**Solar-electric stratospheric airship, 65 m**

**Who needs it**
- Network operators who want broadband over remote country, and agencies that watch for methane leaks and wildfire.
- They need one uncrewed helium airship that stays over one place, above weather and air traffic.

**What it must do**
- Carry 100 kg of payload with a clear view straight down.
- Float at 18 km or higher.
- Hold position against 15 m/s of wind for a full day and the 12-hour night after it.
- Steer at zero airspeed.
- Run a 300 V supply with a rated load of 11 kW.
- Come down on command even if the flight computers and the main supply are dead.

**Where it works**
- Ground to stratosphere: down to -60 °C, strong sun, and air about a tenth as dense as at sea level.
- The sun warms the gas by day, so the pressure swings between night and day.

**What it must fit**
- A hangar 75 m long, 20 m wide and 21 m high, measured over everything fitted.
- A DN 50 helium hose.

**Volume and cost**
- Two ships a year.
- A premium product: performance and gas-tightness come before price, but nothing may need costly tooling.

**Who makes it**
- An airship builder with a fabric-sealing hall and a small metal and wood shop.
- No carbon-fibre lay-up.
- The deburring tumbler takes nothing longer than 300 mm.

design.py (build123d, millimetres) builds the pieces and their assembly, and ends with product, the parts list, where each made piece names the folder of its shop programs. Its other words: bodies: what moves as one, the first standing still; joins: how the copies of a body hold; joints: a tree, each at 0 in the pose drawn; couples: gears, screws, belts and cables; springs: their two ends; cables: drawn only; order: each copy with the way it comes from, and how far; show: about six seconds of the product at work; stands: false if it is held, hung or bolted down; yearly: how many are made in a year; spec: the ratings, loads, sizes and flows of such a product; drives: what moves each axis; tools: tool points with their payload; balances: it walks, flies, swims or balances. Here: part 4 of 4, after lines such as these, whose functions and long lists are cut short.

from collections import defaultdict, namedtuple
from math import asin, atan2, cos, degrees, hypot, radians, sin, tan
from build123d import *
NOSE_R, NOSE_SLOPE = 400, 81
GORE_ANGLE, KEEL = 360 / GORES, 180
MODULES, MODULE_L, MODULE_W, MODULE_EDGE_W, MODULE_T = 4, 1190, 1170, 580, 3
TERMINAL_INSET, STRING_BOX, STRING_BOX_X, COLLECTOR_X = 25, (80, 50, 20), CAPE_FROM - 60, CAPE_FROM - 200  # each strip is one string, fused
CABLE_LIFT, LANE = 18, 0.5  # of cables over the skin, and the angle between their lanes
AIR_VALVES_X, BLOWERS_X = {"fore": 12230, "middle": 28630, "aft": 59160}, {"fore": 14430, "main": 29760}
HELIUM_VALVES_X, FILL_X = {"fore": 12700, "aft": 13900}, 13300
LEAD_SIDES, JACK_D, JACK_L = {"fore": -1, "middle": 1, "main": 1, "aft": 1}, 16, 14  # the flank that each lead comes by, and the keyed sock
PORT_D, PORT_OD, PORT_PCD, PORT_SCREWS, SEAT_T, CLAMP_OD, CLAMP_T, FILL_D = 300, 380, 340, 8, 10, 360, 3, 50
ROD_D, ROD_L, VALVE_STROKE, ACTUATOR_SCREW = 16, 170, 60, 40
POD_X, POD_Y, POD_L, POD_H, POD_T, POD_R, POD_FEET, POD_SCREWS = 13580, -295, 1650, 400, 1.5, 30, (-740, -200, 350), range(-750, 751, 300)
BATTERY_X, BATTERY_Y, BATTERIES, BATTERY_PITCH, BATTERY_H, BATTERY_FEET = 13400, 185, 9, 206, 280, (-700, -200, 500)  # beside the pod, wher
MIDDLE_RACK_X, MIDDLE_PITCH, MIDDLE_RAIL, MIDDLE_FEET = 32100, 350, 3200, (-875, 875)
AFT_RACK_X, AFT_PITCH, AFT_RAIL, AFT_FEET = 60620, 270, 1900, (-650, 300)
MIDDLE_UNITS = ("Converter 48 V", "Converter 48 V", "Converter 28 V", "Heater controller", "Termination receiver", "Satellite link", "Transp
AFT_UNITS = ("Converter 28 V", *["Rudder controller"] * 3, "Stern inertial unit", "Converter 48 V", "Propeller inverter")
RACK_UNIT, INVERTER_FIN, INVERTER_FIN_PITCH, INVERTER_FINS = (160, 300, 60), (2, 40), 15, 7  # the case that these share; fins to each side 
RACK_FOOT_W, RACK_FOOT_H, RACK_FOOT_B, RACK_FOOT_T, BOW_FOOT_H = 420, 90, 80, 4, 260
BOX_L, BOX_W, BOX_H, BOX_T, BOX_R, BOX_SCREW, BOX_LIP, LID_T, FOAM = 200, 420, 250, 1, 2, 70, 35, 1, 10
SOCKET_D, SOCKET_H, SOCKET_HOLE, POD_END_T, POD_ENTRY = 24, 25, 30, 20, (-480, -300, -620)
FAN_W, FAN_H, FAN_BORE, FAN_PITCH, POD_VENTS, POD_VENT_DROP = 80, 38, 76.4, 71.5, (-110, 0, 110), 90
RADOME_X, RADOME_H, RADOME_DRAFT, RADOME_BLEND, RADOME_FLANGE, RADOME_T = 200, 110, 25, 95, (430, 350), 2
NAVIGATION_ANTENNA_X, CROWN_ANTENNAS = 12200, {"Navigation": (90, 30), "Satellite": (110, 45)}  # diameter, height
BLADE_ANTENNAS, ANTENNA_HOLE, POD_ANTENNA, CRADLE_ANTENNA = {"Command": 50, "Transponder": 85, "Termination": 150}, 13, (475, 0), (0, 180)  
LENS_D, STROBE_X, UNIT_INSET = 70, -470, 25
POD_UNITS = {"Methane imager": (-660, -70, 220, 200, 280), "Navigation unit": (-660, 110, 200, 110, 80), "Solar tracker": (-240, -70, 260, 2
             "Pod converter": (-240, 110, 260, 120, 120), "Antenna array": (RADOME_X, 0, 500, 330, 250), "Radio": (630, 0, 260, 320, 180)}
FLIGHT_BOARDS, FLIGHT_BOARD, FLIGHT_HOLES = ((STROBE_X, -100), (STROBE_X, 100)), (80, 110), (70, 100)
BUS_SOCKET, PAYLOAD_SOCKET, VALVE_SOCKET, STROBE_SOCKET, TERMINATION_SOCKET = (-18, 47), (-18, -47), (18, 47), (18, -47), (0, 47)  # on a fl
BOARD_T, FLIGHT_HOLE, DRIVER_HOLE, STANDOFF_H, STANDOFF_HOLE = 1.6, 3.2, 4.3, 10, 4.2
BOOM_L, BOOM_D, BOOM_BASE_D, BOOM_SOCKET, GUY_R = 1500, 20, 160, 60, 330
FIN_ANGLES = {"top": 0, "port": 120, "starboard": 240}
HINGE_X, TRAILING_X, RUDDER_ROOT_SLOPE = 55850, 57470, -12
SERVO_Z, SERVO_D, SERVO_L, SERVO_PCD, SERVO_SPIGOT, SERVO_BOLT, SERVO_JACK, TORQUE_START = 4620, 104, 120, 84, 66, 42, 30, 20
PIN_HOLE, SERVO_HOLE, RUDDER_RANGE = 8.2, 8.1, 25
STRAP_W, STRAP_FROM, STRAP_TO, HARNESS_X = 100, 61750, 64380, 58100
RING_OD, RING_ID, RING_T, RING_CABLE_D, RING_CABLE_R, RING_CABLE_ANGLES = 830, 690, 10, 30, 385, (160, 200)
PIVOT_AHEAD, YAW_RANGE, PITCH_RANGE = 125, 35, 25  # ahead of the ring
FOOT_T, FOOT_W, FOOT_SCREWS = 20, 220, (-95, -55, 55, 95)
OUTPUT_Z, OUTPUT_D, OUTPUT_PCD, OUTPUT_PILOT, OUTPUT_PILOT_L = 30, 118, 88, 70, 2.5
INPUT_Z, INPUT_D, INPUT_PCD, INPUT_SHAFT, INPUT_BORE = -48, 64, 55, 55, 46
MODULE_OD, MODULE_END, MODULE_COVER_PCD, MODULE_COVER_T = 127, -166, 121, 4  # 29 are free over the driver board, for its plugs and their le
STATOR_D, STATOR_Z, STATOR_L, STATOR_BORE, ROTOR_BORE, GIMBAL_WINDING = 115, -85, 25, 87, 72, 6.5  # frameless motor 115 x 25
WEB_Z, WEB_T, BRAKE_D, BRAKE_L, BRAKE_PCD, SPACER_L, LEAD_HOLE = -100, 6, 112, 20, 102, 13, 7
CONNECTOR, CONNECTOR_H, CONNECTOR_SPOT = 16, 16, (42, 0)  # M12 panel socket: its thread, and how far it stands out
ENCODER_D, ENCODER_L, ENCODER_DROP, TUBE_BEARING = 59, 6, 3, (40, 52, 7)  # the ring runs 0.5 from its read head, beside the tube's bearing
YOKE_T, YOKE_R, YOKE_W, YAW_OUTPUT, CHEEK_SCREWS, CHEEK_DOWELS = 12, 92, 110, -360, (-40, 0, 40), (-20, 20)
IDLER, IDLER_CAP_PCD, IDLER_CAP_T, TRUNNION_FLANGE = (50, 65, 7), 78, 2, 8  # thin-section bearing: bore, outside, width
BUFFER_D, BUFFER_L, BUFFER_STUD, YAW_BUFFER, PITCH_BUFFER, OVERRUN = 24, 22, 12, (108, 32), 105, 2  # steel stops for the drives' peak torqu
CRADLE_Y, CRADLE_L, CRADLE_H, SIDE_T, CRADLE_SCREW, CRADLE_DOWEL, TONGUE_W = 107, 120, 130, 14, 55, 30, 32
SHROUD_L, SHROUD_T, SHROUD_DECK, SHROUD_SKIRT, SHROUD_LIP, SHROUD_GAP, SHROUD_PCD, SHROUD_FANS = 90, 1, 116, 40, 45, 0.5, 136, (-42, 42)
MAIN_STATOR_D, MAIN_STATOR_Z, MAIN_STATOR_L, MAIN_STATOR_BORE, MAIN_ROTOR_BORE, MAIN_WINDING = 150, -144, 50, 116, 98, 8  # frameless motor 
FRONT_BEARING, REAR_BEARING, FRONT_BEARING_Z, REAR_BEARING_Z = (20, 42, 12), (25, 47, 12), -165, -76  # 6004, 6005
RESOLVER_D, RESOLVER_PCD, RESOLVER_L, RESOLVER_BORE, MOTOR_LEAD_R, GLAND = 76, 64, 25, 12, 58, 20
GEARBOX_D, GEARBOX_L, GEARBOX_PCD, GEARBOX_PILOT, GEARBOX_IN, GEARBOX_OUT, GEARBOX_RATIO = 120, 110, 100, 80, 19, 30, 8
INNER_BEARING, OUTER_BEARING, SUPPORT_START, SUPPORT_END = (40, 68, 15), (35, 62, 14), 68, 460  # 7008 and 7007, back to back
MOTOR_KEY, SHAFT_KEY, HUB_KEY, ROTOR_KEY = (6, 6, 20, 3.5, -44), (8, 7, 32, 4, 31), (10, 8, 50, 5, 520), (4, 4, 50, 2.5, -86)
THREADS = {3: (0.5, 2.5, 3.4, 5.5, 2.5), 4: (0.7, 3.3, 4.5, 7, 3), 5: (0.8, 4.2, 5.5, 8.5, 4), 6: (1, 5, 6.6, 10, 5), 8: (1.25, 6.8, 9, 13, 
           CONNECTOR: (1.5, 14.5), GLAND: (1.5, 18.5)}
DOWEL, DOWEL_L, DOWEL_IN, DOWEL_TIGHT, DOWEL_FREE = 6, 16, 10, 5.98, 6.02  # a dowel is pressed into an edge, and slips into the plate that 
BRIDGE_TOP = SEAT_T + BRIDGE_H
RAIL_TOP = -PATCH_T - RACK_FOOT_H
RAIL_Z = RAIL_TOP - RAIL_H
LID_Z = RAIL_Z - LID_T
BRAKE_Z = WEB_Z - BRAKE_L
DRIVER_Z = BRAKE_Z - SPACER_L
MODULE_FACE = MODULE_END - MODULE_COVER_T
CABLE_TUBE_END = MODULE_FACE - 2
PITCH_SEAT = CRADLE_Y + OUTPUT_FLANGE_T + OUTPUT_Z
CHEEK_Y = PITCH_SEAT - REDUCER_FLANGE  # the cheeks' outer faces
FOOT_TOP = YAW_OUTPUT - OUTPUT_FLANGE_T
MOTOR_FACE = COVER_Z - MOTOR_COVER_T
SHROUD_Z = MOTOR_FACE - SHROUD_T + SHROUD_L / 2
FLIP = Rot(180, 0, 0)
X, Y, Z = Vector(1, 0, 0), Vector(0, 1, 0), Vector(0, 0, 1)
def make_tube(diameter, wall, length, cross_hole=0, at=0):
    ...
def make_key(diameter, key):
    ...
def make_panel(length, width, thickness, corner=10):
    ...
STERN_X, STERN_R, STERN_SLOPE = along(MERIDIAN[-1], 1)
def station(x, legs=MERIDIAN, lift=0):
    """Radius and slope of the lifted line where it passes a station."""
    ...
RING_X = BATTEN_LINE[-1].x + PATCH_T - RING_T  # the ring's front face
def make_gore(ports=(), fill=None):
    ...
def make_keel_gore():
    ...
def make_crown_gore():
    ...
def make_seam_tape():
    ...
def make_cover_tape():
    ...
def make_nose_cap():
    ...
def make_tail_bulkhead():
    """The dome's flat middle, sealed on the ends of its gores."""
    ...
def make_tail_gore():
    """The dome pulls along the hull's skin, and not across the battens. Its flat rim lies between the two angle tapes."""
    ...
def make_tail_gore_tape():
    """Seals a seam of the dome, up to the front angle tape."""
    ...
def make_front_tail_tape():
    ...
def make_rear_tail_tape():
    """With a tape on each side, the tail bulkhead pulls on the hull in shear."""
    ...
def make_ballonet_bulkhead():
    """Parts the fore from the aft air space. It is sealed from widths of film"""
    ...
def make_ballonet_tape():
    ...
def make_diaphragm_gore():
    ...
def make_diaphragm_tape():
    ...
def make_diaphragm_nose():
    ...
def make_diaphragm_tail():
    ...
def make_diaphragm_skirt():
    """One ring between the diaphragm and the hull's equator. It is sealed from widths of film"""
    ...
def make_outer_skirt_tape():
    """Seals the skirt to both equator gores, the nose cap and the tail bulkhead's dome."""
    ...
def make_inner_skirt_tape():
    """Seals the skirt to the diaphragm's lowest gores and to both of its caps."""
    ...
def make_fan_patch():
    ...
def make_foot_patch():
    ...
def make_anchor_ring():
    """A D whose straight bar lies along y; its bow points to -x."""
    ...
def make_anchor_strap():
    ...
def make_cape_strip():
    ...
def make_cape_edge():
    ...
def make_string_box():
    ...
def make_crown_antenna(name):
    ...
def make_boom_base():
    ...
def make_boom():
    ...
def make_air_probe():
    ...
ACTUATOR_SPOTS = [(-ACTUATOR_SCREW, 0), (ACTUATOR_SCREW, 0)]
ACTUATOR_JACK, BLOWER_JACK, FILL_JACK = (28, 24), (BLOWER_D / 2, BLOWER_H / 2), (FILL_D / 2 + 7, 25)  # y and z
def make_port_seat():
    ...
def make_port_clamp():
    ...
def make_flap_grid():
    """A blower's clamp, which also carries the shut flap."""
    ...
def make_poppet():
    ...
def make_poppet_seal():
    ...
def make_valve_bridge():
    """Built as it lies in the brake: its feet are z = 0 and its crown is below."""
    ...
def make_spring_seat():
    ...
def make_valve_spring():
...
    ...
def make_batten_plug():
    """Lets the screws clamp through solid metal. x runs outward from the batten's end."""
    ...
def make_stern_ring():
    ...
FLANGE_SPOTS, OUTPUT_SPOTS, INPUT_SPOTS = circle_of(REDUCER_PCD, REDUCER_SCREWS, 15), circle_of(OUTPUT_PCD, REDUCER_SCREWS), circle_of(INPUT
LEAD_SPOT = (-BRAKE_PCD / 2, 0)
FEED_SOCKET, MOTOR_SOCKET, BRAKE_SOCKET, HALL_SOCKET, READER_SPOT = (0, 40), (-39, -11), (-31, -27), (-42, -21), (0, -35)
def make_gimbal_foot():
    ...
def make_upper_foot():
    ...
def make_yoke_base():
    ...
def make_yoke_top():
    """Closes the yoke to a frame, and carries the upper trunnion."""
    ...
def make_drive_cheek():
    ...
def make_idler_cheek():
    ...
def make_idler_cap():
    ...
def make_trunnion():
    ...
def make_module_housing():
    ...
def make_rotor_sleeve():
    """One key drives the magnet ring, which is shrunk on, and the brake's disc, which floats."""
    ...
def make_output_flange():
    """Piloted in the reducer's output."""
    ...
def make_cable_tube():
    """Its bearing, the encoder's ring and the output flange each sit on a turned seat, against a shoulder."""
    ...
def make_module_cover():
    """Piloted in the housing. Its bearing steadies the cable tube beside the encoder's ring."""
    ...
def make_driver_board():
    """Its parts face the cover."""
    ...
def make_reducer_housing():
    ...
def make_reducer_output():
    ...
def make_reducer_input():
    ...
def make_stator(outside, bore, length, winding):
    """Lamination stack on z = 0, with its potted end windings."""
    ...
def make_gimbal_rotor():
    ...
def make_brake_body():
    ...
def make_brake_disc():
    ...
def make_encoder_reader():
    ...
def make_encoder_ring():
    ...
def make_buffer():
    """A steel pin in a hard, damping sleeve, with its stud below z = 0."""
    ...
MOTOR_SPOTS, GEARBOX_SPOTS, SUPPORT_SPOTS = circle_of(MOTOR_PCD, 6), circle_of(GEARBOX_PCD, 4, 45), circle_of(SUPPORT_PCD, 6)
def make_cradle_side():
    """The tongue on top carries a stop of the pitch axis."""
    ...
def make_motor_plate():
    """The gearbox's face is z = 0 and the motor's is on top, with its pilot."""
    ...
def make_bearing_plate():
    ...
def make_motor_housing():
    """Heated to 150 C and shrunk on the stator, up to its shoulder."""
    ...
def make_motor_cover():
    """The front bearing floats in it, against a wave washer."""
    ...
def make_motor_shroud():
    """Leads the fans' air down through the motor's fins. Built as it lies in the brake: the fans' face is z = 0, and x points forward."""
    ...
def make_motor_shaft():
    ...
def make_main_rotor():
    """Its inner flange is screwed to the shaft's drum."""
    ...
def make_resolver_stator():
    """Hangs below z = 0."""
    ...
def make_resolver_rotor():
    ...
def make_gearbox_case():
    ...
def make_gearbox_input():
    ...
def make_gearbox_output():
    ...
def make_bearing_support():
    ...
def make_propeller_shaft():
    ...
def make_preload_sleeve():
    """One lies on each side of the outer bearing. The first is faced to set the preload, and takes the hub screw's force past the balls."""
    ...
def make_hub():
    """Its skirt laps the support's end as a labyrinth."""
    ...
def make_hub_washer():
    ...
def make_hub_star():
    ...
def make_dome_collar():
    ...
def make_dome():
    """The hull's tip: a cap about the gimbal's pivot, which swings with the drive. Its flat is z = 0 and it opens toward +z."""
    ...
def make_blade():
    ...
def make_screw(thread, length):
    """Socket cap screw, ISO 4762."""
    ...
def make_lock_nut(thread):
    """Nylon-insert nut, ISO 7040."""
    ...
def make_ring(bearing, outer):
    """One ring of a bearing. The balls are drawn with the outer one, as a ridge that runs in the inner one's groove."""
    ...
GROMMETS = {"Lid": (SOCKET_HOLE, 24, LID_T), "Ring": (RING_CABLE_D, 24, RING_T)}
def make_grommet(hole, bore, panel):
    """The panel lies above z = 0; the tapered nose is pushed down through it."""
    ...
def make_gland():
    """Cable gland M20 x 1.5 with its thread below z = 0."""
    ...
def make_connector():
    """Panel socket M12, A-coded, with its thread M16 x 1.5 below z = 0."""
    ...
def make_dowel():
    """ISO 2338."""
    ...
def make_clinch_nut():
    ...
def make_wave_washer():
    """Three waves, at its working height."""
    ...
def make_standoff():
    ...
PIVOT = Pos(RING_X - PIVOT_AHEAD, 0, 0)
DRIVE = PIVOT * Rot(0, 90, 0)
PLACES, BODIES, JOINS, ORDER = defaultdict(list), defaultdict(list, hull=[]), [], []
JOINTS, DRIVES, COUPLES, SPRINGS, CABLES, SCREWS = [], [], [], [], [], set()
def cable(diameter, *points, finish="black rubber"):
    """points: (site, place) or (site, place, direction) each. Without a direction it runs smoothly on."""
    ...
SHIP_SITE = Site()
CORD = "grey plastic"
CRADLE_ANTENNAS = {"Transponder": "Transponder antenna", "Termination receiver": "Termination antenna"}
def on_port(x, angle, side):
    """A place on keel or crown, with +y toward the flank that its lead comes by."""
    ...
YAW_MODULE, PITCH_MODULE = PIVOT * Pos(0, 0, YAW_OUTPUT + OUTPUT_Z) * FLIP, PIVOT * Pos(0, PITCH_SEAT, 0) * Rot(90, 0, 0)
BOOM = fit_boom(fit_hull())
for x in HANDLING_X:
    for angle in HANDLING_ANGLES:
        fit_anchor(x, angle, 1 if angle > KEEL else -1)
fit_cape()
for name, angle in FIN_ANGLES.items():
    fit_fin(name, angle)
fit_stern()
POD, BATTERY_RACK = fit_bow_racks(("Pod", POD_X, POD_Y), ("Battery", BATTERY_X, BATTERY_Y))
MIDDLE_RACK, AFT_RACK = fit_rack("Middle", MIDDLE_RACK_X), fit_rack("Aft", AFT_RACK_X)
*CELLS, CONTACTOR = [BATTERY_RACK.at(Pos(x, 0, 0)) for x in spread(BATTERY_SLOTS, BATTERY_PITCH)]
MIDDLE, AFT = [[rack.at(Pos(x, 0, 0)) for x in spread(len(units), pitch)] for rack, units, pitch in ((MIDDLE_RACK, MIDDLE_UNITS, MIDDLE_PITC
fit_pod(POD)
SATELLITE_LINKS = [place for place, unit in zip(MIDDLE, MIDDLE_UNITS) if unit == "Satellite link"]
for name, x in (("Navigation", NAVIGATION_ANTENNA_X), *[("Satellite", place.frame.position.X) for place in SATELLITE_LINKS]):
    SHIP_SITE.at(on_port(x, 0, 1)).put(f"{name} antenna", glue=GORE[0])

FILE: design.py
# ======== Cables. They run in lanes on both sides of the keel, in sleeves that are bonded to the skin and are left out

CELL_SOCKET, UNIT_SOCKET, POD_FLOOR = LID_Z - FOAM + SOCKET_H, RAIL_Z - BOX_H + BOX_T + RACK_UNIT[2] + SOCKET_H, LID_Z - POD_H + POD_T
IN_MIDDLE, IN_AFT = dict(zip(MIDDLE_UNITS, MIDDLE)), dict(zip(AFT_UNITS, AFT))
STERN, NACELLE = SHIP_SITE.at(DRIVE), SHIP_SITE.at(DRIVE, "nacelle")


def over_skin(*corners, lift=CABLE_LIFT):
    """Points over the hull along a row of (station, angle)."""
    rows = list(corners[:1])
    for (x0, a0), (x1, a1) in zip(corners, corners[1:]):
        count = 1 + int(max(abs(a1 - a0) / (GORE_ANGLE / 2) - 0.01, abs(x1 - x0) / (200 + min(station(x0)[0], station(x1)[0]) / 3)))
        rows += [(x0 + (x1 - x0) * k / count, a0 + (a1 - a0) * k / count) for k in range(1, count + 1)]
    off_centre = [radians(angle - GORE_ANGLE * round(angle / GORE_ANGLE)) for _, angle in rows]
    return [(SHIP_SITE.at(Rot(angle, 0, 0)), (x, 0, station(x, lift=lift)[0] / cos(off))) for (x, angle), off in zip(rows, off_centre)]


def backward(points):
    return [(site, at, *[-Vector(w) for w in way]) for site, at, *way in reversed(points)]


def keel_side(side, lane=0):
    """The angle of a lane; side: -1 port, 1 starboard."""
    return KEEL + side * (GORE_ANGLE + lane * LANE)


def station_of(site):
    return site.frame.position.X


def in_lane(side, lane, start, end):
    """Along a lane from one station to another, with room to turn in and out."""
    turn = 300 if end > start else -300
    return over_skin((start + turn, keel_side(side, lane)), (end - turn, keel_side(side, lane)))


def off_rack(site, side, shift=0, z=UNIT_SOCKET):
    """Up out of a socket or a lid, and sideways over the rail to the first seam."""
    seam, = over_skin((station_of(site) + shift, KEEL + side * GORE_ANGLE / 2))
    return [(site, (shift, 5 * side, z), Z), (site, (shift, 110 * side, RAIL_TOP + 50), Y * side), (*seam, Y * -side)]


def link(diameter, site, a, b):
    """A short lead that arches from one socket to another."""
    a, b = Vector(a), Vector(b)
    cable(diameter, (site, a, Z), (site, ((a.X + b.X) / 2, (a.Y + b.Y) / 2, max(a.Z, b.Z) + 52)), (site, b, -Z))


def pod_socket(unit, y=0):
    x, middle, *_, height = POD_UNITS[unit]
    return x, middle + y, POD_FLOOR + height + SOCKET_H


def board_socket(number, socket):
    return FLIGHT_BOARDS[number][0] + socket[0], FLIGHT_BOARDS[number][1] + socket[1], POD_FLOOR - POD_T + STANDOFF_H + BOARD_T


def out_of_pod(socket, entry, side, shift=0):
    lid = POD.at(Pos(POD_ENTRY[entry], 0, 0))
    return [(POD, socket, Z), (POD, (*socket[:2], LID_Z - 75)), (lid, (shift, 5 * side, LID_Z - 10), Z), *off_rack(lid, side, shift, LID_Z + 10)]


def to_port(x, angle, side, socket):
    """The end of a lead on keel or crown. socket: how far the wall that bears it is from the unit's middle, and how high."""
    site = SHIP_SITE.at(on_port(x, angle, side))
    return [*over_skin((x, (angle or KEEL + side * KEEL) + (side if angle else -side) * GORE_ANGLE / 2)), (site, (0, 280, 40)), (site, (0, socket[0] + JACK_L, socket[1]), -Y)]


def to_crown(x, side, socket):
    return [*over_skin((x, keel_side(side, 1)), (x, KEEL + side * (KEEL - GORE_ANGLE))), *to_port(x, 0, side, socket)]


def through_ring(unit, side, lane):
    """From a unit on the aft rack round the hull's rim, and forward through the stern ring."""
    angle, start = RING_CABLE_ANGLES[side > 0], IN_AFT[unit]
    site, y = SHIP_SITE.at(Rot(angle, 0, 0)), 5 * lane
    run = over_skin((station_of(start) + y, KEEL + side * GORE_ANGLE / 2), (STRAP_FROM + 300, angle + lane * LANE), (STERN_X - 300, angle + lane * LANE))
    return [*off_rack(start, side, y)[:-1], *run, (site, (STERN_X + 20, -y, STERN_R + 45), X - Z),
            (site, (RING_X + 65, -y, RING_CABLE_R + 50), -Z), (site, (RING_X + RING_T + 5, -y, RING_CABLE_R), -X), (site, (RING_X - 20, -y, RING_CABLE_R), -X)]


def lay_power():
    entry = POD_X + POD_ENTRY[1]
    for side in (-1, 1):
        cable(10, *over_skin((COLLECTOR_X, KEEL + side * KEEL), (COLLECTOR_X, keel_side(side, 20)), (entry, keel_side(side, 4))), *backward(out_of_pod(pod_socket("Solar tracker", 7 * side), 1, side, -5)))
    between_feet = [(POD, (x, (BATTERY_Y - POD_Y) / 2, RAIL_TOP + 50), X) for x in (POD_ENTRY[1] + 60, POD_FEET[-1] + RACK_FOOT_B)]
    cable(10, *out_of_pod(pod_socket("Solar tracker"), 1, 1, 5)[:-1], *between_feet, (CONTACTOR, (0, -110, RAIL_TOP + 50), Y), (CONTACTOR, (0, -6, UNIT_SOCKET), -Z))
    cable(12, *off_rack(CONTACTOR, 1), *in_lane(1, 0, station_of(CONTACTOR), station_of(MIDDLE[0])), *backward(off_rack(MIDDLE[0], 1)))
    cable(12, *off_rack(MIDDLE[-1], -1), *in_lane(-1, 0, station_of(MIDDLE[-1]), station_of(AFT[0])), *backward(off_rack(AFT[0], -1)))
    for row, pitch, z in ((CELLS, BATTERY_PITCH, CELL_SOCKET), (MIDDLE, MIDDLE_PITCH, UNIT_SOCKET), (AFT, AFT_PITCH, UNIT_SOCKET)):
        for place in row[:-1]:
            link(10, place, (6, 0, z), (pitch - 6, 0, z))
    link(12, CELLS[-1], (6, 0, CELL_SOCKET), (BATTERY_PITCH - 6, 0, UNIT_SOCKET))
    for a, b in (("Solar tracker", "Pod converter"), ("Pod converter", "Antenna array"), ("Antenna array", "Radio"), ("Methane imager", "Navigation unit")):
        link(8, POD, pod_socket(a, -6), pod_socket(b, 6))
    converter = pod_socket("Pod converter")
    for number in range(len(FLIGHT_BOARDS)):
        cable(5, (POD, converter, Z), (POD, (STROBE_X + 70, converter[1], converter[2] + 40), -X), (POD, board_socket(number, BUS_SOCKET), -Z))
        link(5, POD, board_socket(number, PAYLOAD_SOCKET), pod_socket(("Methane imager", "Navigation unit")[number]))
    link(3, POD, board_socket(0, STROBE_SOCKET), (STROBE_X, 0, POD_FLOOR - POD_T))
    for y in POD_VENTS:
        fan = Vector(POD_L / 2 - POD_END_T - FAN_H, y, LID_Z - POD_VENT_DROP + FAN_W / 2 - 1)
        cable(3, (POD, converter, Z), (POD, (0, 110, fan.Z), X), (POD, fan - X * 100, X), (POD, fan, X))


def lay_antenna_leads():
    link(5, POD, pod_socket("Radio"), (*POD_ANTENNA, POD_FLOOR - POD_T + JACK_L))
    for unit in CRADLE_ANTENNAS:
        link(5, IN_MIDDLE[unit], (0, 6, UNIT_SOCKET), (*CRADLE_ANTENNA, RAIL_Z - BOX_H + JACK_L))
    sockets = {name: (diameter / 2, JACK_D / 2 + 2) for name, (diameter, _) in CROWN_ANTENNAS.items()}
    cable(5, *out_of_pod(pod_socket("Navigation unit"), 2, 1), *to_crown(NAVIGATION_ANTENNA_X, 1, sockets["Navigation"]))
    for place in SATELLITE_LINKS:
        cable(6, *off_rack(place, 1), *to_crown(station_of(place), 1, sockets["Satellite"]))


def lay_hull_leads():
    actuator, entry = (ACTUATOR_JACK[0], BRIDGE_TOP + ACTUATOR_JACK[1]), POD_X + POD_ENTRY[0]
    blower = BLOWER_JACK[0], SEAT_T + BLOWER_JACK[1]
    for diameter, unit, lane, stations, name, socket in ((10, MIDDLE[0], 1, BLOWERS_X, "fore", blower), (10, MIDDLE[1], 1, BLOWERS_X, "main", blower),
                                                         (6, IN_MIDDLE["Converter 28 V"], 2, AIR_VALVES_X, "middle", actuator), (6, IN_AFT["Converter 28 V"], 1, AIR_VALVES_X, "aft", actuator)):
        x, side = stations[name], LEAD_SIDES[name]
        cable(diameter, *off_rack(unit, side), *in_lane(side, lane, station_of(unit), x), *to_port(x, KEEL, side, socket))
    cable(6, *out_of_pod(pod_socket("Pod converter", 6), 0, -1, -7), *in_lane(-1, -1, entry, AIR_VALVES_X["fore"]), *to_port(AIR_VALVES_X["fore"], KEEL, LEAD_SIDES["fore"], actuator))
    receiver = IN_MIDDLE["Termination receiver"]
    cable(4, *off_rack(CONTACTOR, 1, 7), *in_lane(1, 3, station_of(CONTACTOR), station_of(receiver)), *backward(off_rack(receiver, 1)))
    for number, (name, x) in enumerate(HELIUM_VALVES_X.items()):
        shift = 10 * number - 5
        cable(4, *out_of_pod(board_socket(number, TERMINATION_SOCKET), 2, -1, shift), *in_lane(-1, 2 + number, entry, station_of(receiver)), *backward(off_rack(receiver, -1, shift)))
        cable(6, *out_of_pod(board_socket(number, VALVE_SOCKET), 0, LEAD_SIDES[name]), *to_crown(x, LEAD_SIDES[name], actuator))
    cable(4, *out_of_pod(pod_socket("Navigation unit", 6), 0, 1, 7), *over_skin((entry, keel_side(1, 2)), (FILL_X, keel_side(1, 20)), (FILL_X, 360 - GORE_ANGLE)), *to_port(FILL_X, 0, 1, FILL_JACK))
    cable(4, *out_of_pod(pod_socket("Navigation unit", -6), 0, 1, -7), *over_skin((entry - 300, keel_side(1)), (4000, keel_side(1)), (1000, keel_side(1)), (20, keel_side(1))),
          (BOOM, (-NOSE_R, 0, 20)), (BOOM, (-BOOM_BASE_D, 0, 30)), (BOOM, (-BOOM_D, 0, 200), Z), (BOOM, (-BOOM_D, 0, BOOM_L - 60), Z), (BOOM, (-16, 0, BOOM_L + 10)))
    for lane, (angle, controller) in enumerate(zip(FIN_ANGLES.values(), AFT[AFT_UNITS.index("Rudder controller"):])):
        side, x, fin = 1 if angle > KEEL else -1, HARNESS_X + 20 * lane, SHIP_SITE.at(Rot(angle, 0, 0))
        cable(10, *off_rack(controller, side), *in_lane(side, 5 + lane, station_of(controller), x),
              *over_skin((x, KEEL + side * 2 * GORE_ANGLE), (x, angle - side * GORE_ANGLE / 2), (x - 300, angle), (HINGE_X + 600, angle), (HINGE_X + 500, angle)), (fin, (HINGE_X + SERVO_D / 2 + JACK_L, 0, SERVO_Z - SERVO_JACK), -X))
    cable(6, *over_skin((STRAP_FROM + 50, 0), (STRAP_FROM + 50, 360), lift=5), finish=CORD)  # girth line over the straps


def lay_stern_leads():
    fan_x, fan_z = -SHROUD_DECK - SHROUD_T - FAN_H / 2, SHROUD_Z - FAN_W / 2
    for diameter, unit, lane, end in ((12, "Propeller inverter", -1, [(MOTOR_LEAD_R, 0, MOTOR_FACE - 32), (MOTOR_LEAD_R, 0, MAIN_STATOR_Z - MAIN_WINDING)]),
                                      (6, "Propeller inverter", 1, [(0, 0, MOTOR_FACE - RESOLVER_L)]), (3, "Converter 28 V", 2, [(fan_x, SHROUD_FANS[0], fan_z)])):
        loop = [(STERN, (370, -300 - 15 * lane, -40)), (STERN, (250, -370 - 15 * lane, -200)), (NACELLE, (MOTOR_LEAD_R + 50, -120 - 15 * lane, MOTOR_FACE - 125))]  # slack for both axes
        cable(diameter, *through_ring(unit, -1, lane), *loop, *[(NACELLE, at, Z) for at in end])
    cable(3, (NACELLE, (fan_x, SHROUD_FANS[0] + 5, fan_z), -Z), (NACELLE, (fan_x, 0, fan_z - 25)), (NACELLE, (fan_x, SHROUD_FANS[1], fan_z), Z))
    foot, yoke, tube_top = SHIP_SITE.at(PIVOT), SHIP_SITE.at(PIVOT, "yoke"), YAW_OUTPUT + OUTPUT_Z - CABLE_TUBE_END
    through_cheek = [(15, 50, tube_top + 28), (20, CHEEK_Y, tube_top - 5), (35, 270, -130), (CONNECTOR_SPOT[0], PITCH_SEAT - MODULE_FACE + 38, -35)]
    for lane, module, over in ((-1, YAW_MODULE, [(CONNECTOR_SPOT[0] / 2, -6, tube_top + 42)]), (1, PITCH_MODULE, through_cheek)):
        site, y = SHIP_SITE.at(module, "yoke"), 12 * lane
        cable(6, *through_ring("Converter 48 V", 1, lane), (foot, (45, 50 + y, FOOT_TOP - FOOT_T - 45)), (foot, (0, y, FOOT_TOP - FOOT_T), Z),
              (yoke, (0, y, tube_top), Z), *[(yoke, at) for at in over], (site, (*CONNECTOR_SPOT, MODULE_FACE - CONNECTOR_H), Z))
        board = site.at(Pos(0, 0, DRIVER_Z - BOARD_T) * FLIP)
        cable(3, (site, (*CONNECTOR_SPOT, MODULE_END + 5), Z), (board, (44, 18, 18)), (board, (20, 40, 25)), (board, (*FEED_SOCKET, 16), -Z), (board, (*FEED_SOCKET, 0), -Z))
        winding = STATOR_Z - GIMBAL_WINDING
        for diameter, socket, (x, y), end in ((3, MOTOR_SOCKET, (0, -1.5), winding), (2, BRAKE_SOCKET, (1.3, 1.5), BRAKE_Z), (2, HALL_SOCKET, (-1.3, 1.5), winding)):
            x += LEAD_SPOT[0]
            cable(diameter, (board, (*socket, 0), Z), (board, ((socket[0] + x) / 2, socket[1] / 2, 24)), (board, (x, y, 2), -Z), (site, (x, -y, end), Z))


lay_power()
lay_antenna_leads()
lay_hull_leads()
lay_stern_leads()


def copies(name, piece):
    return [place * piece for place in PLACES[name]]


if __name__ == "__main__":
    assembly = Compound(children=[
        *copies("Keel gore", make_keel_gore()),  # Keel gore
        *copies("Port seat", make_port_seat()),  # Port seat
        *copies("Port clamp", make_port_clamp()),  # Port clamp
        *copies("Valve bridge", make_valve_bridge()),  # Valve bridge
        *copies("Valve actuator case", make_actuator_case()),  # Valve actuator case
        *copies("Valve actuator rod", make_actuator_rod()),  # Valve actuator rod
        *copies("Spring seat", make_spring_seat()),  # Spring seat
        *copies("Valve spring", make_valve_spring()),  # Valve spring
        *copies("Poppet", make_poppet()),  # Poppet
        *copies("Poppet seal", make_poppet_seal()),  # Poppet seal
        *copies("Flap grid", make_flap_grid()),  # Flap grid
        *copies("Check flap", make_check_flap()),  # Check flap
        *copies("Blower case", make_blower_case()),  # Blower case
        *copies("Blower impeller", make_blower_impeller()),  # Blower impeller
        *copies("Seam tape", make_seam_tape()),  # Seam tape
        *copies("Gore", make_gore()),  # Gore
        *copies("Diaphragm skirt", make_diaphragm_skirt()),  # Diaphragm skirt
        *copies("Diaphragm gore", make_diaphragm_gore()),  # Diaphragm gore
        *copies("Diaphragm tape", make_diaphragm_tape()),  # Diaphragm tape
        *copies("Diaphragm nose", make_diaphragm_nose()),  # Diaphragm nose
        *copies("Diaphragm tail", make_diaphragm_tail()),  # Diaphragm tail
        *copies("Ballonet bulkhead", make_ballonet_bulkhead()),  # Ballonet bulkhead
        *copies("Tail bulkhead", make_tail_bulkhead()),  # Tail bulkhead
        *copies("Tail gore", make_tail_gore()),  # Tail gore
        *copies("Tail gore tape", make_tail_gore_tape()),  # Tail gore tape
        *copies("Outer skirt tape", make_outer_skirt_tape()),  # Outer skirt tape
        *copies("Inner skirt tape", make_inner_skirt_tape()),  # Inner skirt tape
        *copies("Ballonet tape", make_ballonet_tape()),  # Ballonet tape
        *copies("Front tail tape", make_front_tail_tape()),  # Front tail tape
        *copies("Rear tail tape", make_rear_tail_tape()),  # Rear tail tape
        *copies("Crown gore", make_crown_gore()),  # Crown gore
        *copies("Helium actuator case", make_actuator_case()),  # Helium actuator case
        *copies("Helium actuator rod", make_actuator_rod()),  # Helium actuator rod
        *copies("Helium valve spring", make_valve_spring()),  # Helium valve spring
        *copies("Fill coupling", make_fill_coupling()),  # Fill coupling
        *copies("Cover tape", make_cover_tape()),  # Cover tape
        *copies("Nose cap", make_nose_cap()),  # Nose cap
        *copies("Boom base", make_boom_base()),  # Boom base
        *copies("Boom", make_boom()),  # Boom
        *copies("Air probe", make_air_probe()),  # Air probe
        *copies("Fan patch", make_fan_patch()),  # Fan patch
        *copies("Anchor ring", make_anchor_ring()),  # Anchor ring
        *copies("Anchor strap", make_anchor_strap()),  # Anchor strap
        *copies("Cape edge", make_cape_edge()),  # Cape edge
        *copies("Narrow solar module", make_panel(MODULE_L, MODULE_EDGE_W, MODULE_T)),  # Narrow solar module
        *copies("Cape strip", make_cape_strip()),  # Cape strip
        *copies("Solar module", make_panel(MODULE_L, MODULE_W, MODULE_T)),  # Solar module
        *copies("String box", make_string_box()),  # String box
        *copies("Navigation antenna", make_crown_antenna("Navigation")),  # Navigation antenna
        *copies("Satellite antenna", make_crown_antenna("Satellite")),  # Satellite antenna
        *copies("Rear spar", make_spar("Rear spar")),  # Rear spar
        *copies("Servo bracket", make_servo_bracket()),  # Servo bracket
        *copies("Rudder servo case", make_servo_case()),  # Rudder servo case
        *copies("Rudder servo output", make_servo_output()),  # Rudder servo output
        *copies("Fin rib 1", make_fin_rib(1)),  # Fin rib 1
        *copies("Front skin 1", make_front_skin(1)),  # Front skin 1
        *copies("Middle skin 1", make_middle_skin(1)),  # Middle skin 1
        *copies("Fin rib 2", make_fin_rib(2)),  # Fin rib 2
        *copies("Hinge arm", make_hinge_arm()),  # Hinge arm
        *copies("Hinge bush", make_hinge_bush()),  # Hinge bush
        *copies("Front skin 2", make_front_skin(2)),  # Front skin 2
        *copies("Middle skin 2", make_middle_skin(2)),  # Middle skin 2
        *copies("Fin rib 3", make_fin_rib(3)),  # Fin rib 3
        *copies("Front skin 3", make_front_skin(3)),  # Front skin 3
        *copies("Middle skin 3", make_middle_skin(3)),  # Middle skin 3
        *copies("Fin rib 4", make_fin_rib(4)),  # Fin rib 4
        *copies("Front skin 4", make_front_skin(4)),  # Front skin 4
        *copies("Middle skin 4", make_middle_skin(4)),  # Middle skin 4
        *copies("Fin rib 5", make_fin_rib(5)),  # Fin rib 5
        *copies("Front spar", make_spar("Front spar")),  # Front spar
        *copies("Nose post", make_spar("Nose post")),  # Nose post
        *copies("Spar plug", make_spar_plug()),  # Spar plug
        *copies("Leading edge", make_leading_edge()),  # Leading edge
        *copies("Gusset", make_gusset()),  # Gusset
        *copies("Trailing tube", make_trailing_tube()),  # Trailing tube
        *copies("Rudder root rib", make_rudder_root_rib()),  # Rudder root rib
        *copies("Rudder root skin", make_rudder_root_skin()),  # Rudder root skin
        *copies("Rudder rib", make_rudder_rib()),  # Rudder rib
        *copies("Rudder skin", make_rudder_skin()),  # Rudder skin
        *copies("Rib collar", make_rib_collar()),  # Rib collar
        *copies("Torque tube", make_torque_tube()),  # Torque tube
        *copies("Torque sleeve", make_torque_sleeve()),  # Torque sleeve
        *copies("Foot patch", make_foot_patch()),  # Foot patch
        *copies("Fin foot", make_fin_foot()),  # Fin foot
        *copies("Fin strap", make_fin_strap()),  # Fin strap
        *copies("Stern ring", make_stern_ring()),  # Stern ring
        *copies("Ring grommet", make_grommet(*GROMMETS["Ring"])),  # Ring grommet
        *copies("Stern strap", make_stern_strap()),  # Stern strap
        *copies("Batten", make_batten()),  # Batten
        *copies("Batten plug", make_batten_plug()),  # Batten plug
        *copies("Module housing", make_module_housing()),  # Module housing
        *copies("Gimbal motor stator", make_stator(STATOR_D, STATOR_BORE, STATOR_L, GIMBAL_WINDING)),  # Gimbal motor stator
        *copies("Reducer housing", make_reducer_housing()),  # Reducer housing
        *copies("Reducer output", make_reducer_output()),  # Reducer output
        *copies("Reducer input", make_reducer_input()),  # Reducer input
        *copies("Rotor sleeve", make_rotor_sleeve()),  # Rotor sleeve
        *copies("Rotor key", make_key(ROTOR_BORE, ROTOR_KEY)),  # Rotor key
        *copies("Gimbal motor rotor", make_gimbal_rotor()),  # Gimbal motor rotor
        *copies("Brake body", make_brake_body()),  # Brake body
        *copies("Brake disc", make_brake_disc()),  # Brake disc
        *copies("Spacer", make_tube(8, 1.85, SPACER_L)),  # Spacer
        *copies("Driver board", make_driver_board()),  # Driver board
        *copies("Encoder reader", make_encoder_reader()),  # Encoder reader
        *copies("Output flange", make_output_flange()),  # Output flange
        *copies("Cable tube", make_cable_tube()),  # Cable tube
        *copies("Encoder ring", make_encoder_ring()),  # Encoder ring
        *copies("Tube bearing outer ring", make_ring(TUBE_BEARING, outer=True)),  # Tube bearing outer ring
        *copies("Tube bearing inner ring", make_ring(TUBE_BEARING, outer=False)),  # Tube bearing inner ring
        *copies("Module cover", make_module_cover()),  # Module cover
        *copies("Module connector", make_connector()),  # Module connector
        *copies("Drive cheek", make_drive_cheek()),  # Drive cheek
        *copies("Dowel", make_dowel()),  # Dowel
        *copies("Cradle side", make_cradle_side()),  # Cradle side
        *copies("Motor plate", make_motor_plate()),  # Motor plate
        *copies("Gearbox case", make_gearbox_case()),  # Gearbox case
        *copies("Gearbox input", make_gearbox_input()),  # Gearbox input
        *copies("Gearbox output", make_gearbox_output()),  # Gearbox output
        *copies("Motor shaft", make_motor_shaft()),  # Motor shaft
        *copies("Main motor rotor", make_main_rotor()),  # Main motor rotor
        *copies("Rear motor bearing outer ring", make_ring(REAR_BEARING, outer=True)),  # Rear motor bearing outer ring
        *copies("Rear motor bearing inner ring", make_ring(REAR_BEARING, outer=False)),  # Rear motor bearing inner ring
        *copies("Front motor bearing outer ring", make_ring(FRONT_BEARING, outer=True)),  # Front motor bearing outer ring
        *copies("Front motor bearing inner ring", make_ring(FRONT_BEARING, outer=False)),  # Front motor bearing inner ring
        *copies("Motor key", make_key(GEARBOX_IN, MOTOR_KEY)),  # Motor key
        *copies("Motor housing", make_motor_housing()),  # Motor housing
        *copies("Main motor stator", make_stator(MAIN_STATOR_D, MAIN_STATOR_BORE, MAIN_STATOR_L, MAIN_WINDING)),  # Main motor stator
        *copies("Wave washer", make_wave_washer()),  # Wave washer
        *copies("Motor cover", make_motor_cover()),  # Motor cover
        *copies("Cable gland", make_gland()),  # Cable gland
        *copies("Resolver stator", make_resolver_stator()),  # Resolver stator
        *copies("Resolver rotor", make_resolver_rotor()),  # Resolver rotor
        *copies("Trunnion", make_trunnion()),  # Trunnion
        *copies("Motor shroud", make_motor_shroud()),  # Motor shroud
        *copies("Clinch nut", make_clinch_nut()),  # Clinch nut
        *copies("Bearing support", make_bearing_support()),  # Bearing support
        *copies("Bearing plate", make_bearing_plate()),  # Bearing plate
        *copies("Propeller shaft", make_propeller_shaft()),  # Propeller shaft
        *copies("Inner shaft bearing outer ring", make_ring(INNER_BEARING, outer=True)),  # Inner shaft bearing outer ring
        *copies("Inner shaft bearing inner ring", make_ring(INNER_BEARING, outer=False)),  # Inner shaft bearing inner ring
        *copies("Shaft key", make_key(GEARBOX_OUT, SHAFT_KEY)),  # Shaft key
        *copies("Outer shaft bearing outer ring", make_ring(OUTER_BEARING, outer=True)),  # Outer shaft bearing outer ring
        *copies("Outer shaft bearing inner ring", make_ring(OUTER_BEARING, outer=False)),  # Outer shaft bearing inner ring
        *copies("Idler cheek", make_idler_cheek()),  # Idler cheek
        *copies("Buffer", make_buffer()),  # Buffer
        *copies("Idler bearing outer ring", make_ring(IDLER, outer=True)),  # Idler bearing outer ring
        *copies("Idler bearing inner ring", make_ring(IDLER, outer=False)),  # Idler bearing inner ring
        *copies("Idler cap", make_idler_cap()),  # Idler cap
        *copies("Yoke base", make_yoke_base()),  # Yoke base
        *copies("Yoke top", make_yoke_top()),  # Yoke top
        *copies("Upper foot", make_upper_foot()),  # Upper foot
        *copies("Gimbal foot", make_gimbal_foot()),  # Gimbal foot
        *copies("Dome collar", make_dome_collar()),  # Dome collar
        *copies("Dome", make_dome()),  # Dome
        *copies("Preload sleeve", make_preload_sleeve()),  # Preload sleeve
        *copies("Hub key", make_key(OUTER_BEARING[0], HUB_KEY)),  # Hub key
        *copies("Hub", make_hub()),  # Hub
        *copies("Hub star", make_hub_star()),  # Hub star
        *copies("Blade", make_blade()),  # Blade
        *copies("Hub washer", make_hub_washer()),  # Hub washer
        *copies("Pod rail", make_rail("Pod")),  # Pod rail
        *copies("Battery rail", make_rail("Battery")),  # Battery rail
        *copies("Middle rail", make_rail("Middle")),  # Middle rail
        *copies("Aft rail", make_rail("Aft")),  # Aft rail
        *copies("Bow foot", make_bow_foot()),  # Bow foot
        *copies("Rack foot", make_rack_foot()),  # Rack foot
        *copies("Foot strap", make_foot_strap()),  # Foot strap
        *copies("Rack patch", make_rack_patch()),  # Rack patch
        *copies("Bow patch", make_bow_patch()),  # Bow patch
        *copies("Battery cradle", make_battery_cradle()),  # Battery cradle
        *copies("Lower foam", make_lower_foam()),  # Lower foam
        *copies("Battery module", make_unit(*BOX_ROOM, screwed=False)),  # Battery module
        *copies("Upper foam", make_upper_foam()),  # Upper foam
        *copies("Battery lid", make_battery_lid()),  # Battery lid
        *copies("Unit cradle", make_unit_cradle()),  # Unit cradle
        *copies("Contactor unit", make_unit(*RACK_UNIT)),  # Contactor unit
        *copies("Converter 48 V", make_unit(*RACK_UNIT)),  # Converter 48 V
        *copies("Converter 28 V", make_unit(*RACK_UNIT)),  # Converter 28 V
        *copies("Heater controller", make_unit(*RACK_UNIT)),  # Heater controller
        *copies("Termination receiver", make_unit(*RACK_UNIT)),  # Termination receiver
        *copies("Satellite link", make_unit(*RACK_UNIT)),  # Satellite link
        *copies("Transponder", make_unit(*RACK_UNIT)),  # Transponder
        *copies("Data recorder", make_unit(*RACK_UNIT)),  # Data recorder
        *copies("Rudder controller", make_unit(*RACK_UNIT)),  # Rudder controller
        *copies("Stern inertial unit", make_unit(*RACK_UNIT)),  # Stern inertial unit
        *copies("Propeller inverter", make_inverter()),  # Propeller inverter
        *copies("Pod shell", make_pod_shell()),  # Pod shell
        *copies("Standoff", make_standoff()),  # Standoff
        *copies("Flight board", make_flight_board()),  # Flight board
        *copies("Methane imager", make_unit(*POD_UNITS["Methane imager"][2:])),  # Methane imager
        *copies("Navigation unit", make_unit(*POD_UNITS["Navigation unit"][2:])),  # Navigation unit
        *copies("Solar tracker", make_unit(*POD_UNITS["Solar tracker"][2:])),  # Solar tracker
        *copies("Pod converter", make_unit(*POD_UNITS["Pod converter"][2:])),  # Pod converter
        *copies("Antenna array", make_antenna_array()),  # Antenna array
        *copies("Radio", make_unit(*POD_UNITS["Radio"][2:])),  # Radio
        *copies("Pod end", make_pod_end()),  # Pod end
        *copies("Pod lining", make_pod_lining()),  # Pod lining
        *copies("Fan", make_fan()),  # Fan
        *copies("Command antenna", make_blade_antenna("Command")),  # Command antenna
        *copies("Transponder antenna", make_blade_antenna("Transponder")),  # Transponder antenna
        *copies("Termination antenna", make_blade_antenna("Termination")),  # Termination antenna
        *copies("Radome", make_radome()),  # Radome
        *copies("Strobe", make_strobe()),  # Strobe
        *copies("Pod lid", make_pod_lid()),  # Pod lid
        *copies("Lid grommet", make_grommet(*GROMMETS["Lid"])),  # Lid grommet
        *copies("Screw M3x6", make_screw(3, 6)),  # Screw M3x6
        *copies("Screw M3x10", make_screw(3, 10)),  # Screw M3x10
        *copies("Screw M4x8", make_screw(4, 8)),  # Screw M4x8
        *copies("Screw M4x10", make_screw(4, 10)),  # Screw M4x10
        *copies("Screw M4x12", make_screw(4, 12)),  # Screw M4x12
        *copies("Screw M4x16", make_screw(4, 16)),  # Screw M4x16

        *copies("Screw M4x25", make_screw(4, 25)),  # Screw M4x25
        *copies("Screw M4x40", make_screw(4, 40)),  # Screw M4x40
        *copies("Screw M4x45", make_screw(4, 45)),  # Screw M4x45
        *copies("Screw M5x8", make_screw(5, 8)),  # Screw M5x8
        *copies("Screw M5x10", make_screw(5, 10)),  # Screw M5x10
        *copies("Screw M5x12", make_screw(5, 12)),  # Screw M5x12
        *copies("Screw M5x20", make_screw(5, 20)),  # Screw M5x20
        *copies("Screw M5x30", make_screw(5, 30)),  # Screw M5x30
        *copies("Screw M6x12", make_screw(6, 12)),  # Screw M6x12
        *copies("Screw M6x20", make_screw(6, 20)),  # Screw M6x20
        *copies("Screw M6x25", make_screw(6, 25)),  # Screw M6x25
        *copies("Screw M6x30", make_screw(6, 30)),  # Screw M6x30
        *copies("Screw M6x35", make_screw(6, 35)),  # Screw M6x35
        *copies("Screw M8x25", make_screw(8, 25)),  # Screw M8x25
        *copies("Screw M8x65", make_screw(8, 65)),  # Screw M8x65
        *copies("Screw M8x80", make_screw(8, 80)),  # Screw M8x80
        *copies("Screw M12x30", make_screw(12, 30)),  # Screw M12x30
        *copies("Lock nut M8", make_lock_nut(8)),  # Lock nut M8
    ])


def made(material, finish, *names):
    return {name: {"folder": name.lower().replace(" ", "_"), "material": material, "finish": finish} for name in names}


def bought(name, material, finish, grams, threads=None):
    return {"bought": name, "material": material, "finish": finish, "grams": grams} | ({"threads": threads} if threads else {})


def threads_at(spots, thread, start, end, male=False):
    return [{"male": male, "d": thread, "pitch": THREADS[thread][0], "from": [x, y, start], "to": [x, y, end]} for x, y in spots]


def bearing(name, sold_as, *grams):
    return {f"{name} bearing {ring} ring": bought(sold_as, "bearing steel", "steel", mass) for ring, mass in zip(("outer", "inner"), grams)}


def numbered(name, count):
    return [f"{name} {k + 1}" for k in range(count)]


SHEET, PLATE, SHAFT_STOCK, TUBE = "aluminium 5052-H32", "aluminium 6061-T6", "aluminium 7075-T6", "aluminium 6063-T6"
REDUCER, GEARBOX = "strain wave reducer, hollow unit 40, 100 to 1, 265 N m, bore 46", "planetary gearbox 120, 8 to 1, 260 N m, 6000 rpm in"
GIMBAL_MOTOR = "frameless torque motor 115 x 25, bore 72 with keyway, 4.3 N m, 48 V slow winding 2.2 A, with Hall sensors"
MAIN_MOTOR = "frameless brushless motor 150 x 50, flanged rotor, 18 N m, 4800 rpm, 300 V 32 A, Hall sensors and thermistor"
ACTUATOR = "linear actuator 28 V 1 A, 60 mm, 500 N, 15 mm/s, with CAN, end switches and a pulling lost-motion rod"
HELIUM_ACTUATOR = "two-wire reversing linear actuator 28 V 1 A, 60 mm, 500 N, 15 mm/s, with built-in end switches, position potentiometer and a pulling lost-motion rod"
BLOWER = "centrifugal blower 280 mm, brushless motor 48 V 1000 W, 15000 rpm, with driver, CAN and guard"
SERVO = "geared rotary servo actuator 28 V 3 A, 150 N m, with brake, absolute encoder and a slip clutch at 250 N m"
BRAKE, RESOLVER = "spring-applied brake 48 V 12 W, 5 N m, bore 72 with keyway", "resolver size 21, one speed, bore 12"
PIECES = {
    **made("fabric", "chrome", "Gore", "Keel gore", "Crown gore", "Cover tape", "Nose cap", "Tail bulkhead", "Tail gore", "Fan patch", "Anchor strap", "Foot patch", "Fin strap",
           "Stern strap", "Rack patch", "Bow patch", "Foot strap"),
    **made("fabric", "white plastic", "Seam tape", "Diaphragm gore", "Diaphragm tape", "Diaphragm skirt", "Diaphragm nose", "Diaphragm tail", "Ballonet bulkhead",
           *numbered("Front skin", 4), *numbered("Middle skin", 4), "Rudder root skin", "Rudder skin"),
    **made("fabric", "#20242c plastic", "Cape strip", "Cape edge"),
    **made(SHEET, "aluminium", "Valve bridge", "Rack foot", "Bow foot", "Battery cradle", "Battery lid", "Unit cradle", "Pod shell", "Pod lid", "Fin foot", "Fin rib 1", "Dome", "Motor shroud", "Idler cap",
           "Poppet", "Port clamp", "Flap grid"),
    **made(SHEET, "dark grey paint", *numbered("Fin rib", len(RIBS))[1:], "Rudder root rib", "Rudder rib", "Leading edge", "Gusset"),
    **made(TUBE, "dark grey paint", *SPARS, "Torque tube", "Trailing tube", "Boom"),
    **made(PLATE, "dark grey paint", "Batten"),
    **made(TUBE, "light grey paint", *[f"{rack} rail" for rack in RAILS]),
    **made(TUBE, "aluminium", "Cable tube"),
    **made(PLATE, "aluminium", "Port seat", "Boom base", "Servo bracket", "Hinge arm", "Stern ring", "Gimbal foot", "Upper foot", "Yoke base", "Yoke top", "Drive cheek", "Idler cheek",
           "Cradle side", "Motor plate", "Bearing plate", "Module housing", "Module cover", "Rotor sleeve", "Output flange", "Motor housing", "Motor cover", "Bearing support", "Dome collar",
           "Hub star", "Rib collar", "Spring seat", "Spar plug", "Torque sleeve", "Batten plug"),
    **made(SHAFT_STOCK, "aluminium", "Trunnion", "Motor shaft", "Propeller shaft", "Preload sleeve", "Hub", "Hub washer"),
    **made("silicone", "grey plastic", "Check flap"),
    **made("foam", "white plastic", "Lower foam", "Upper foam", "Pod lining", "Pod end", "Poppet seal"),
    **made("acetal (POM)", "black plastic", "Hinge bush"),
    **made("PC", "white plastic", "Radome"),
    **made("spruce", "light grey paint", "Blade"),
    **made("stainless steel 304", "stainless steel", "Valve spring", "Helium valve spring"),
    **made("FR4", "green", "Driver board", "Flight board"),
    "Solar module": bought("flexible solar module 330 W 75 V, with bypass diodes", "cells on film", "#14182a plastic", 850),
    "Narrow solar module": bought("flexible solar module 165 W 75 V, with bypass diodes", "cells on film", "#14182a plastic", 420),
    "Battery module": bought("lithium-sulfur battery module 300 V 8.6 kWh, with protection, fuse, thermistor and heater", "cells in aluminium", "aluminium", 20700),
    **{name: bought(sold_as, "aluminium", "aluminium", grams, threads_at(RACK_UNIT_SPOTS, 5, 0, 12)) for name, sold_as, grams in (
        ("Contactor unit", "contactor unit 300 V 60 A, with fuses, precharge and ground arming plug", 2500), ("Converter 48 V", "DC converter 300 V to 48 V 25 A, fused outputs", 2000),
        ("Converter 28 V", "DC converter 300 V to 28 V 15 A, fused outputs", 1200), ("Heater controller", "heater controller 300 V 3 A, with thermostat and thermal fuse", 1000),
        ("Termination receiver", "flight termination receiver 28 V, with its own protected cell", 1500), ("Satellite link", "L-band satellite modem 28 V 40 W", 1500),
        ("Transponder", "mode S transponder 28 V 15 W", 800), ("Data recorder", "flight data recorder 28 V 5 W", 800),
        ("Rudder controller", "servo drive 28 V 6 A, with brake output, encoder input and CAN", 800), ("Stern inertial unit", "inertial measuring unit 28 V 4 W, with CAN", 800),
        ("Propeller inverter", "three-phase inverter 300 V 35 A, 70 A peak, resolver input and CAN", 4000))},
    **{name: bought(sold_as, "aluminium", "aluminium", grams, threads_at(case_spots(*POD_UNITS[name][2:4]), 5, 0, 12)) for name, sold_as, grams in (
        ("Methane imager", "infrared gas imager 28 V 120 W", 16000), ("Navigation unit", "satellite and inertial navigation unit 28 V 12 W, with pressure sensors", 1500),
        ("Solar tracker", "solar power-point tracker 300 V 14 kW, with fuses and blocking diodes", 14000), ("Pod converter", "DC converter 300 V to 28 V 40 A, fused outputs", 3000),
        ("Antenna array", "beam-forming 4G antenna array 28 V 600 W", 48000), ("Radio", "S-band command and backhaul radio 28 V 150 W", 8000))},
    **{f"{name} tape": bought(f"bias-cut heat-seal tape, 80 mm, 100 g/m2, {metres} m off the roll", "fabric", "white plastic", 8 * metres)
       for name, metres in (("Outer skirt", 135), ("Inner skirt", 130), ("Ballonet", 47), ("Front tail", 9), ("Rear tail", 9), ("Tail gore", 1))},
    "Anchor ring": bought("forged D-ring for 50 mm webbing, 6 mm bar, 15 kN", "steel", "zinc steel", 42),
    "String box": bought("solar string junction box 400 V, with blocking diode and 6 A fuse, potted", "polycarbonate", "#20242c plastic", 70),
    "Navigation antenna": bought("active satellite navigation antenna, L1 and L5", "polycarbonate", "white plastic", 200),
    "Satellite antenna": bought("L-band satellite antenna", "polycarbonate", "white plastic", 300),
    **{f"{name} antenna": bought(f"{band} blade antenna", "glass-filled polyamide", "white plastic", grams)
       for name, band, grams in (("Command", "S-band", 60), ("Transponder", "1090 MHz", 70), ("Termination", "UHF", 110))},
    "Fan": bought("axial fan 80 x 38, 28 V 30 W, 14000 rpm, for high altitude", "PBT-GF30", "black plastic", 170),
    "Air probe": bought("air-data probe 28 V 10 W, with flow vanes", "aluminium", "aluminium", 300),
    "Strobe": bought("anti-collision strobe 28 V 8 W", "polycarbonate", "clear", 120),
    "Fill coupling": bought("helium fill coupling DN 50, self-sealing, with cap and a pressure and temperature sensor", "aluminium", "aluminium", 350),
    **{f"{name} actuator case": bought(sold_as, "aluminium", "aluminium", 600, threads_at(ACTUATOR_SPOTS, 5, 0, 12)) for name, sold_as in (("Valve", ACTUATOR), ("Helium", HELIUM_ACTUATOR))},
    **{f"{name} actuator rod": bought(sold_as, "aluminium", "aluminium", 90, threads_at([(0, 0)], 6, 0, 18)) for name, sold_as in (("Valve", ACTUATOR), ("Helium", HELIUM_ACTUATOR))},
    "Blower case": bought(BLOWER, "aluminium", "aluminium", 3600),
    "Blower impeller": bought(BLOWER, "aluminium", "aluminium", 900),
    "Rudder servo case": bought(SERVO, "aluminium", "dark grey paint", 2700, threads_at(SERVO_SPOTS, 5, 0, -12)),
    "Rudder servo output": bought(SERVO, "titanium", "steel", 500),
    "Reducer housing": bought(REDUCER, "steel", "steel", 5236),
    "Reducer output": bought(REDUCER, "steel", "steel", 1540, threads_at(OUTPUT_SPOTS, 6, OUTPUT_Z, OUTPUT_Z - 9)),
    "Reducer input": bought(REDUCER, "steel", "steel", 660, threads_at(INPUT_SPOTS, 4, INPUT_Z, INPUT_Z + 4.5)),
    "Gimbal motor stator": bought(GIMBAL_MOTOR, "laminated silicon steel and copper", "copper", 920),
    "Gimbal motor rotor": bought(GIMBAL_MOTOR, "steel ring with neodymium magnets", "nickel", 367),
    "Main motor stator": bought(MAIN_MOTOR, "laminated silicon steel and copper", "copper", 3000),
    "Main motor rotor": bought(MAIN_MOTOR, "steel ring with neodymium magnets", "nickel", 1250),
    "Brake body": bought(BRAKE, "steel", "steel", 620),
    "Brake disc": bought(BRAKE, "steel with friction lining", "black", 80),
    "Encoder reader": bought("absolute magnetic encoder read head, 19 bit, SPI, 5 V", "FR4", "black plastic", 3),
    "Encoder ring": bought("absolute magnetic encoder ring 59 x 42", "magnetised elastoferrite on steel", "black", 45),
    "Resolver stator": bought(RESOLVER, "steel", "steel", 230),
    "Resolver rotor": bought(RESOLVER, "steel", "steel", 70),
    "Gearbox case": bought(GEARBOX, "steel", "black paint", 4700, threads_at(GEARBOX_SPOTS, 6, -CRADLE_L / 2, 16 - CRADLE_L / 2)),
    "Gearbox input": bought(GEARBOX, "steel", "steel", 300),
    "Gearbox output": bought(GEARBOX, "steel", "steel", 740),
    **bearing("Front motor", "deep groove ball bearing 6004 C3, 20 x 42 x 12", 47, 22), **bearing("Rear motor", "deep groove ball bearing 6005 C3, 25 x 47 x 12", 53, 27),
    **bearing("Inner shaft", "angular contact ball bearing 7008, 40 x 68 x 15", 120, 70), **bearing("Outer shaft", "angular contact ball bearing 7007, 35 x 62 x 14", 95, 55),
    **bearing("Idler", "thin section bearing 50 x 65 x 7, radial, 6.1 kN", 30, 21), **bearing("Tube", "thin section bearing 40 x 52 x 7, radial, 3.4 kN", 18, 13),
    "Wave washer": bought("wave spring washer for bearing 6004, 41.6 x 35 x 0.5, 75 N", "spring steel", "steel", 1.6) | {"flexible": True},
    **{f"{name} key": bought("round-ended key {} x {} x {} to DIN 6885".format(*key), "steel C45", "steel", grams)
       for name, key, grams in (("Motor", MOTOR_KEY, 5), ("Shaft", SHAFT_KEY, 13), ("Hub", HUB_KEY, 30), ("Rotor", ROTOR_KEY, 6))},
    **{f"{name} grommet": bought("push-in silicone grommet for a {} mm hole, bore {}, {} mm panel".format(*GROMMETS[name]), "silicone", "black rubber", grams) | {"flexible": True} for name, grams in (("Lid", 3), ("Ring", 5))},
    "Cable gland": bought("cable gland M20 x 1.5, cable 7 to 13 mm, nickel-plated brass", "brass", "nickel", 38, threads_at([(0, 0)], GLAND, 0, -8, male=True)),
    "Module connector": bought("A-coded M12 panel socket with leads, 4 pins, 250 V 4 A, thread M16 x 1.5", "brass", "nickel", 24, threads_at([(0, 0)], CONNECTOR, 0, -9, male=True)),
    "Buffer": bought("stop pin 24 x 22, hardened steel in a 2 mm polyurethane sleeve, stud M12 x 12", "steel", "black", 65, threads_at([(0, 0)], BUFFER_STUD, 0, -BUFFER_STUD, male=True)),
    "Spacer": bought("aluminium round spacer M4 x 13, plain, outside 8", "aluminium", "aluminium", 1.3),
    "Standoff": {"bought": "STANDOFF M3x10"},
    "Clinch nut": {"bought": "CLINCH M4"},
    "Dowel": {"bought": f"ISO2338 {DOWEL}x{DOWEL_L}"},
    **{f"Screw M{thread}x{length}": {"bought": f"ISO4762 M{thread}x{length}"} for thread, length in sorted(SCREWS)},
    "Lock nut M8": {"bought": "ISO7040 M8"},
}
RUDDERS = [f"{name} rudder" for name in FIN_ANGLES]

product = {
    "name": "Solar-electric stratospheric airship, 65 m",
    "yearly": 2,
    "balances": True,
    "stands": False,
    "pieces": PIECES,
    "bodies": dict(BODIES),
    "joins": JOINS,
    "joints": JOINTS,
    "couples": COUPLES,
    "drives": DRIVES,
    "springs": SPRINGS,
    # 300 V: eleven strings of the cape, each through its box with a blocking diode and a 6 A fuse, feed the solar tracker by two leads (22 A each).
    #   The nine battery modules (77 kWh, each with its fuse) end at the contactor unit on their own rack. Behind it lie the pod's lead and the trunk (60 A, with CAN and the heaters' cores)
    #   along the middle rack and on to the aft rack. The arming plug opens both; the termination receiver opens the trunk, which stops propeller, gimbal and rudders.
    #   Propeller inverter (35 A, 70 A peak): one cable to the motor's phases, Hall sensors and thermistor, one to the resolver. Heater controller (3 A): to each battery module.
    #   The screens bond all cases and the skin's metal.
    # 48 V, 25 A a converter. Middle rack: one for each blower (21 A, own driver). Aft: the yaw and pitch driver boards (4 A each, with CAN), through the yaw module's cable tube to their M12 sockets.
    #   Each driver board has leads to its motor (3.3 A peak), the motor's Hall sensors and its brake (0.25 A), and carries its encoder's read head.
    # 28 V, 15 A, one converter on each rack, with CAN. Middle: air valve (1 A), satellite links, transponder, recorder and termination receiver.
    #   Aft: air valve (1 A), the motor's two fans (1.1 A each), inertial unit, and three rudder controllers (3 A each), each with one cable to its servo's motor, brake and encoder.
    # 28 V, 40 A, from the pod converter: antenna array, radio, navigation unit, air probe, gas sensor, fore air valve, three fans and both flight boards.
    #   Each flight board reverses one helium valve's motor (1 A) and reads its position; the first feeds the imager and the strobe.
    #   A lead from the termination receiver to each board works a relay, which runs that valve open on the receiver's own cell, past the computer and the bus.
    # CAN: both flight boards end the bus at the bow and both driver boards at the stern, with 240 ohms each, which makes 120 at each end.
    # Coaxial leads: the navigation unit and both satellite links to antennas on the crown; radio, transponder and termination receiver to blades under their cases.
    "cables": CABLES,
    "order": ORDER,
    "tools": [{"on": "Pod shell-1", "at": POD.point(RADOME_X, 0, LID_Z - POD_H), "payload_kg": 100}],
    "show": [
        {"move": {"propeller": 720, "yaw": 30, **{name: -RUDDER_RANGE for name in RUDDERS}}, "seconds": 1.5, "steady": True},
        {"move": {"propeller": 1440, "yaw": -30, **{name: RUDDER_RANGE for name in RUDDERS}}, "seconds": 1.5, "steady": True},
        {"move": {"propeller": 2160, "yaw": 0, "pitch": -PITCH_RANGE, "top rudder": 0, "port rudder": -RUDDER_RANGE, "fore air valve": VALVE_STROKE, "main blower": 3600}, "seconds": 1.5, "steady": True},
        {"move": {"propeller": 2880, "pitch": 0, **{name: 0 for name in RUDDERS}, "fore air valve": 0, "main blower": 7200}, "seconds": 1.5, "steady": True},
    ],
    "spec": {"grams": 910000, "volts": 300, "watts": 11000},
}
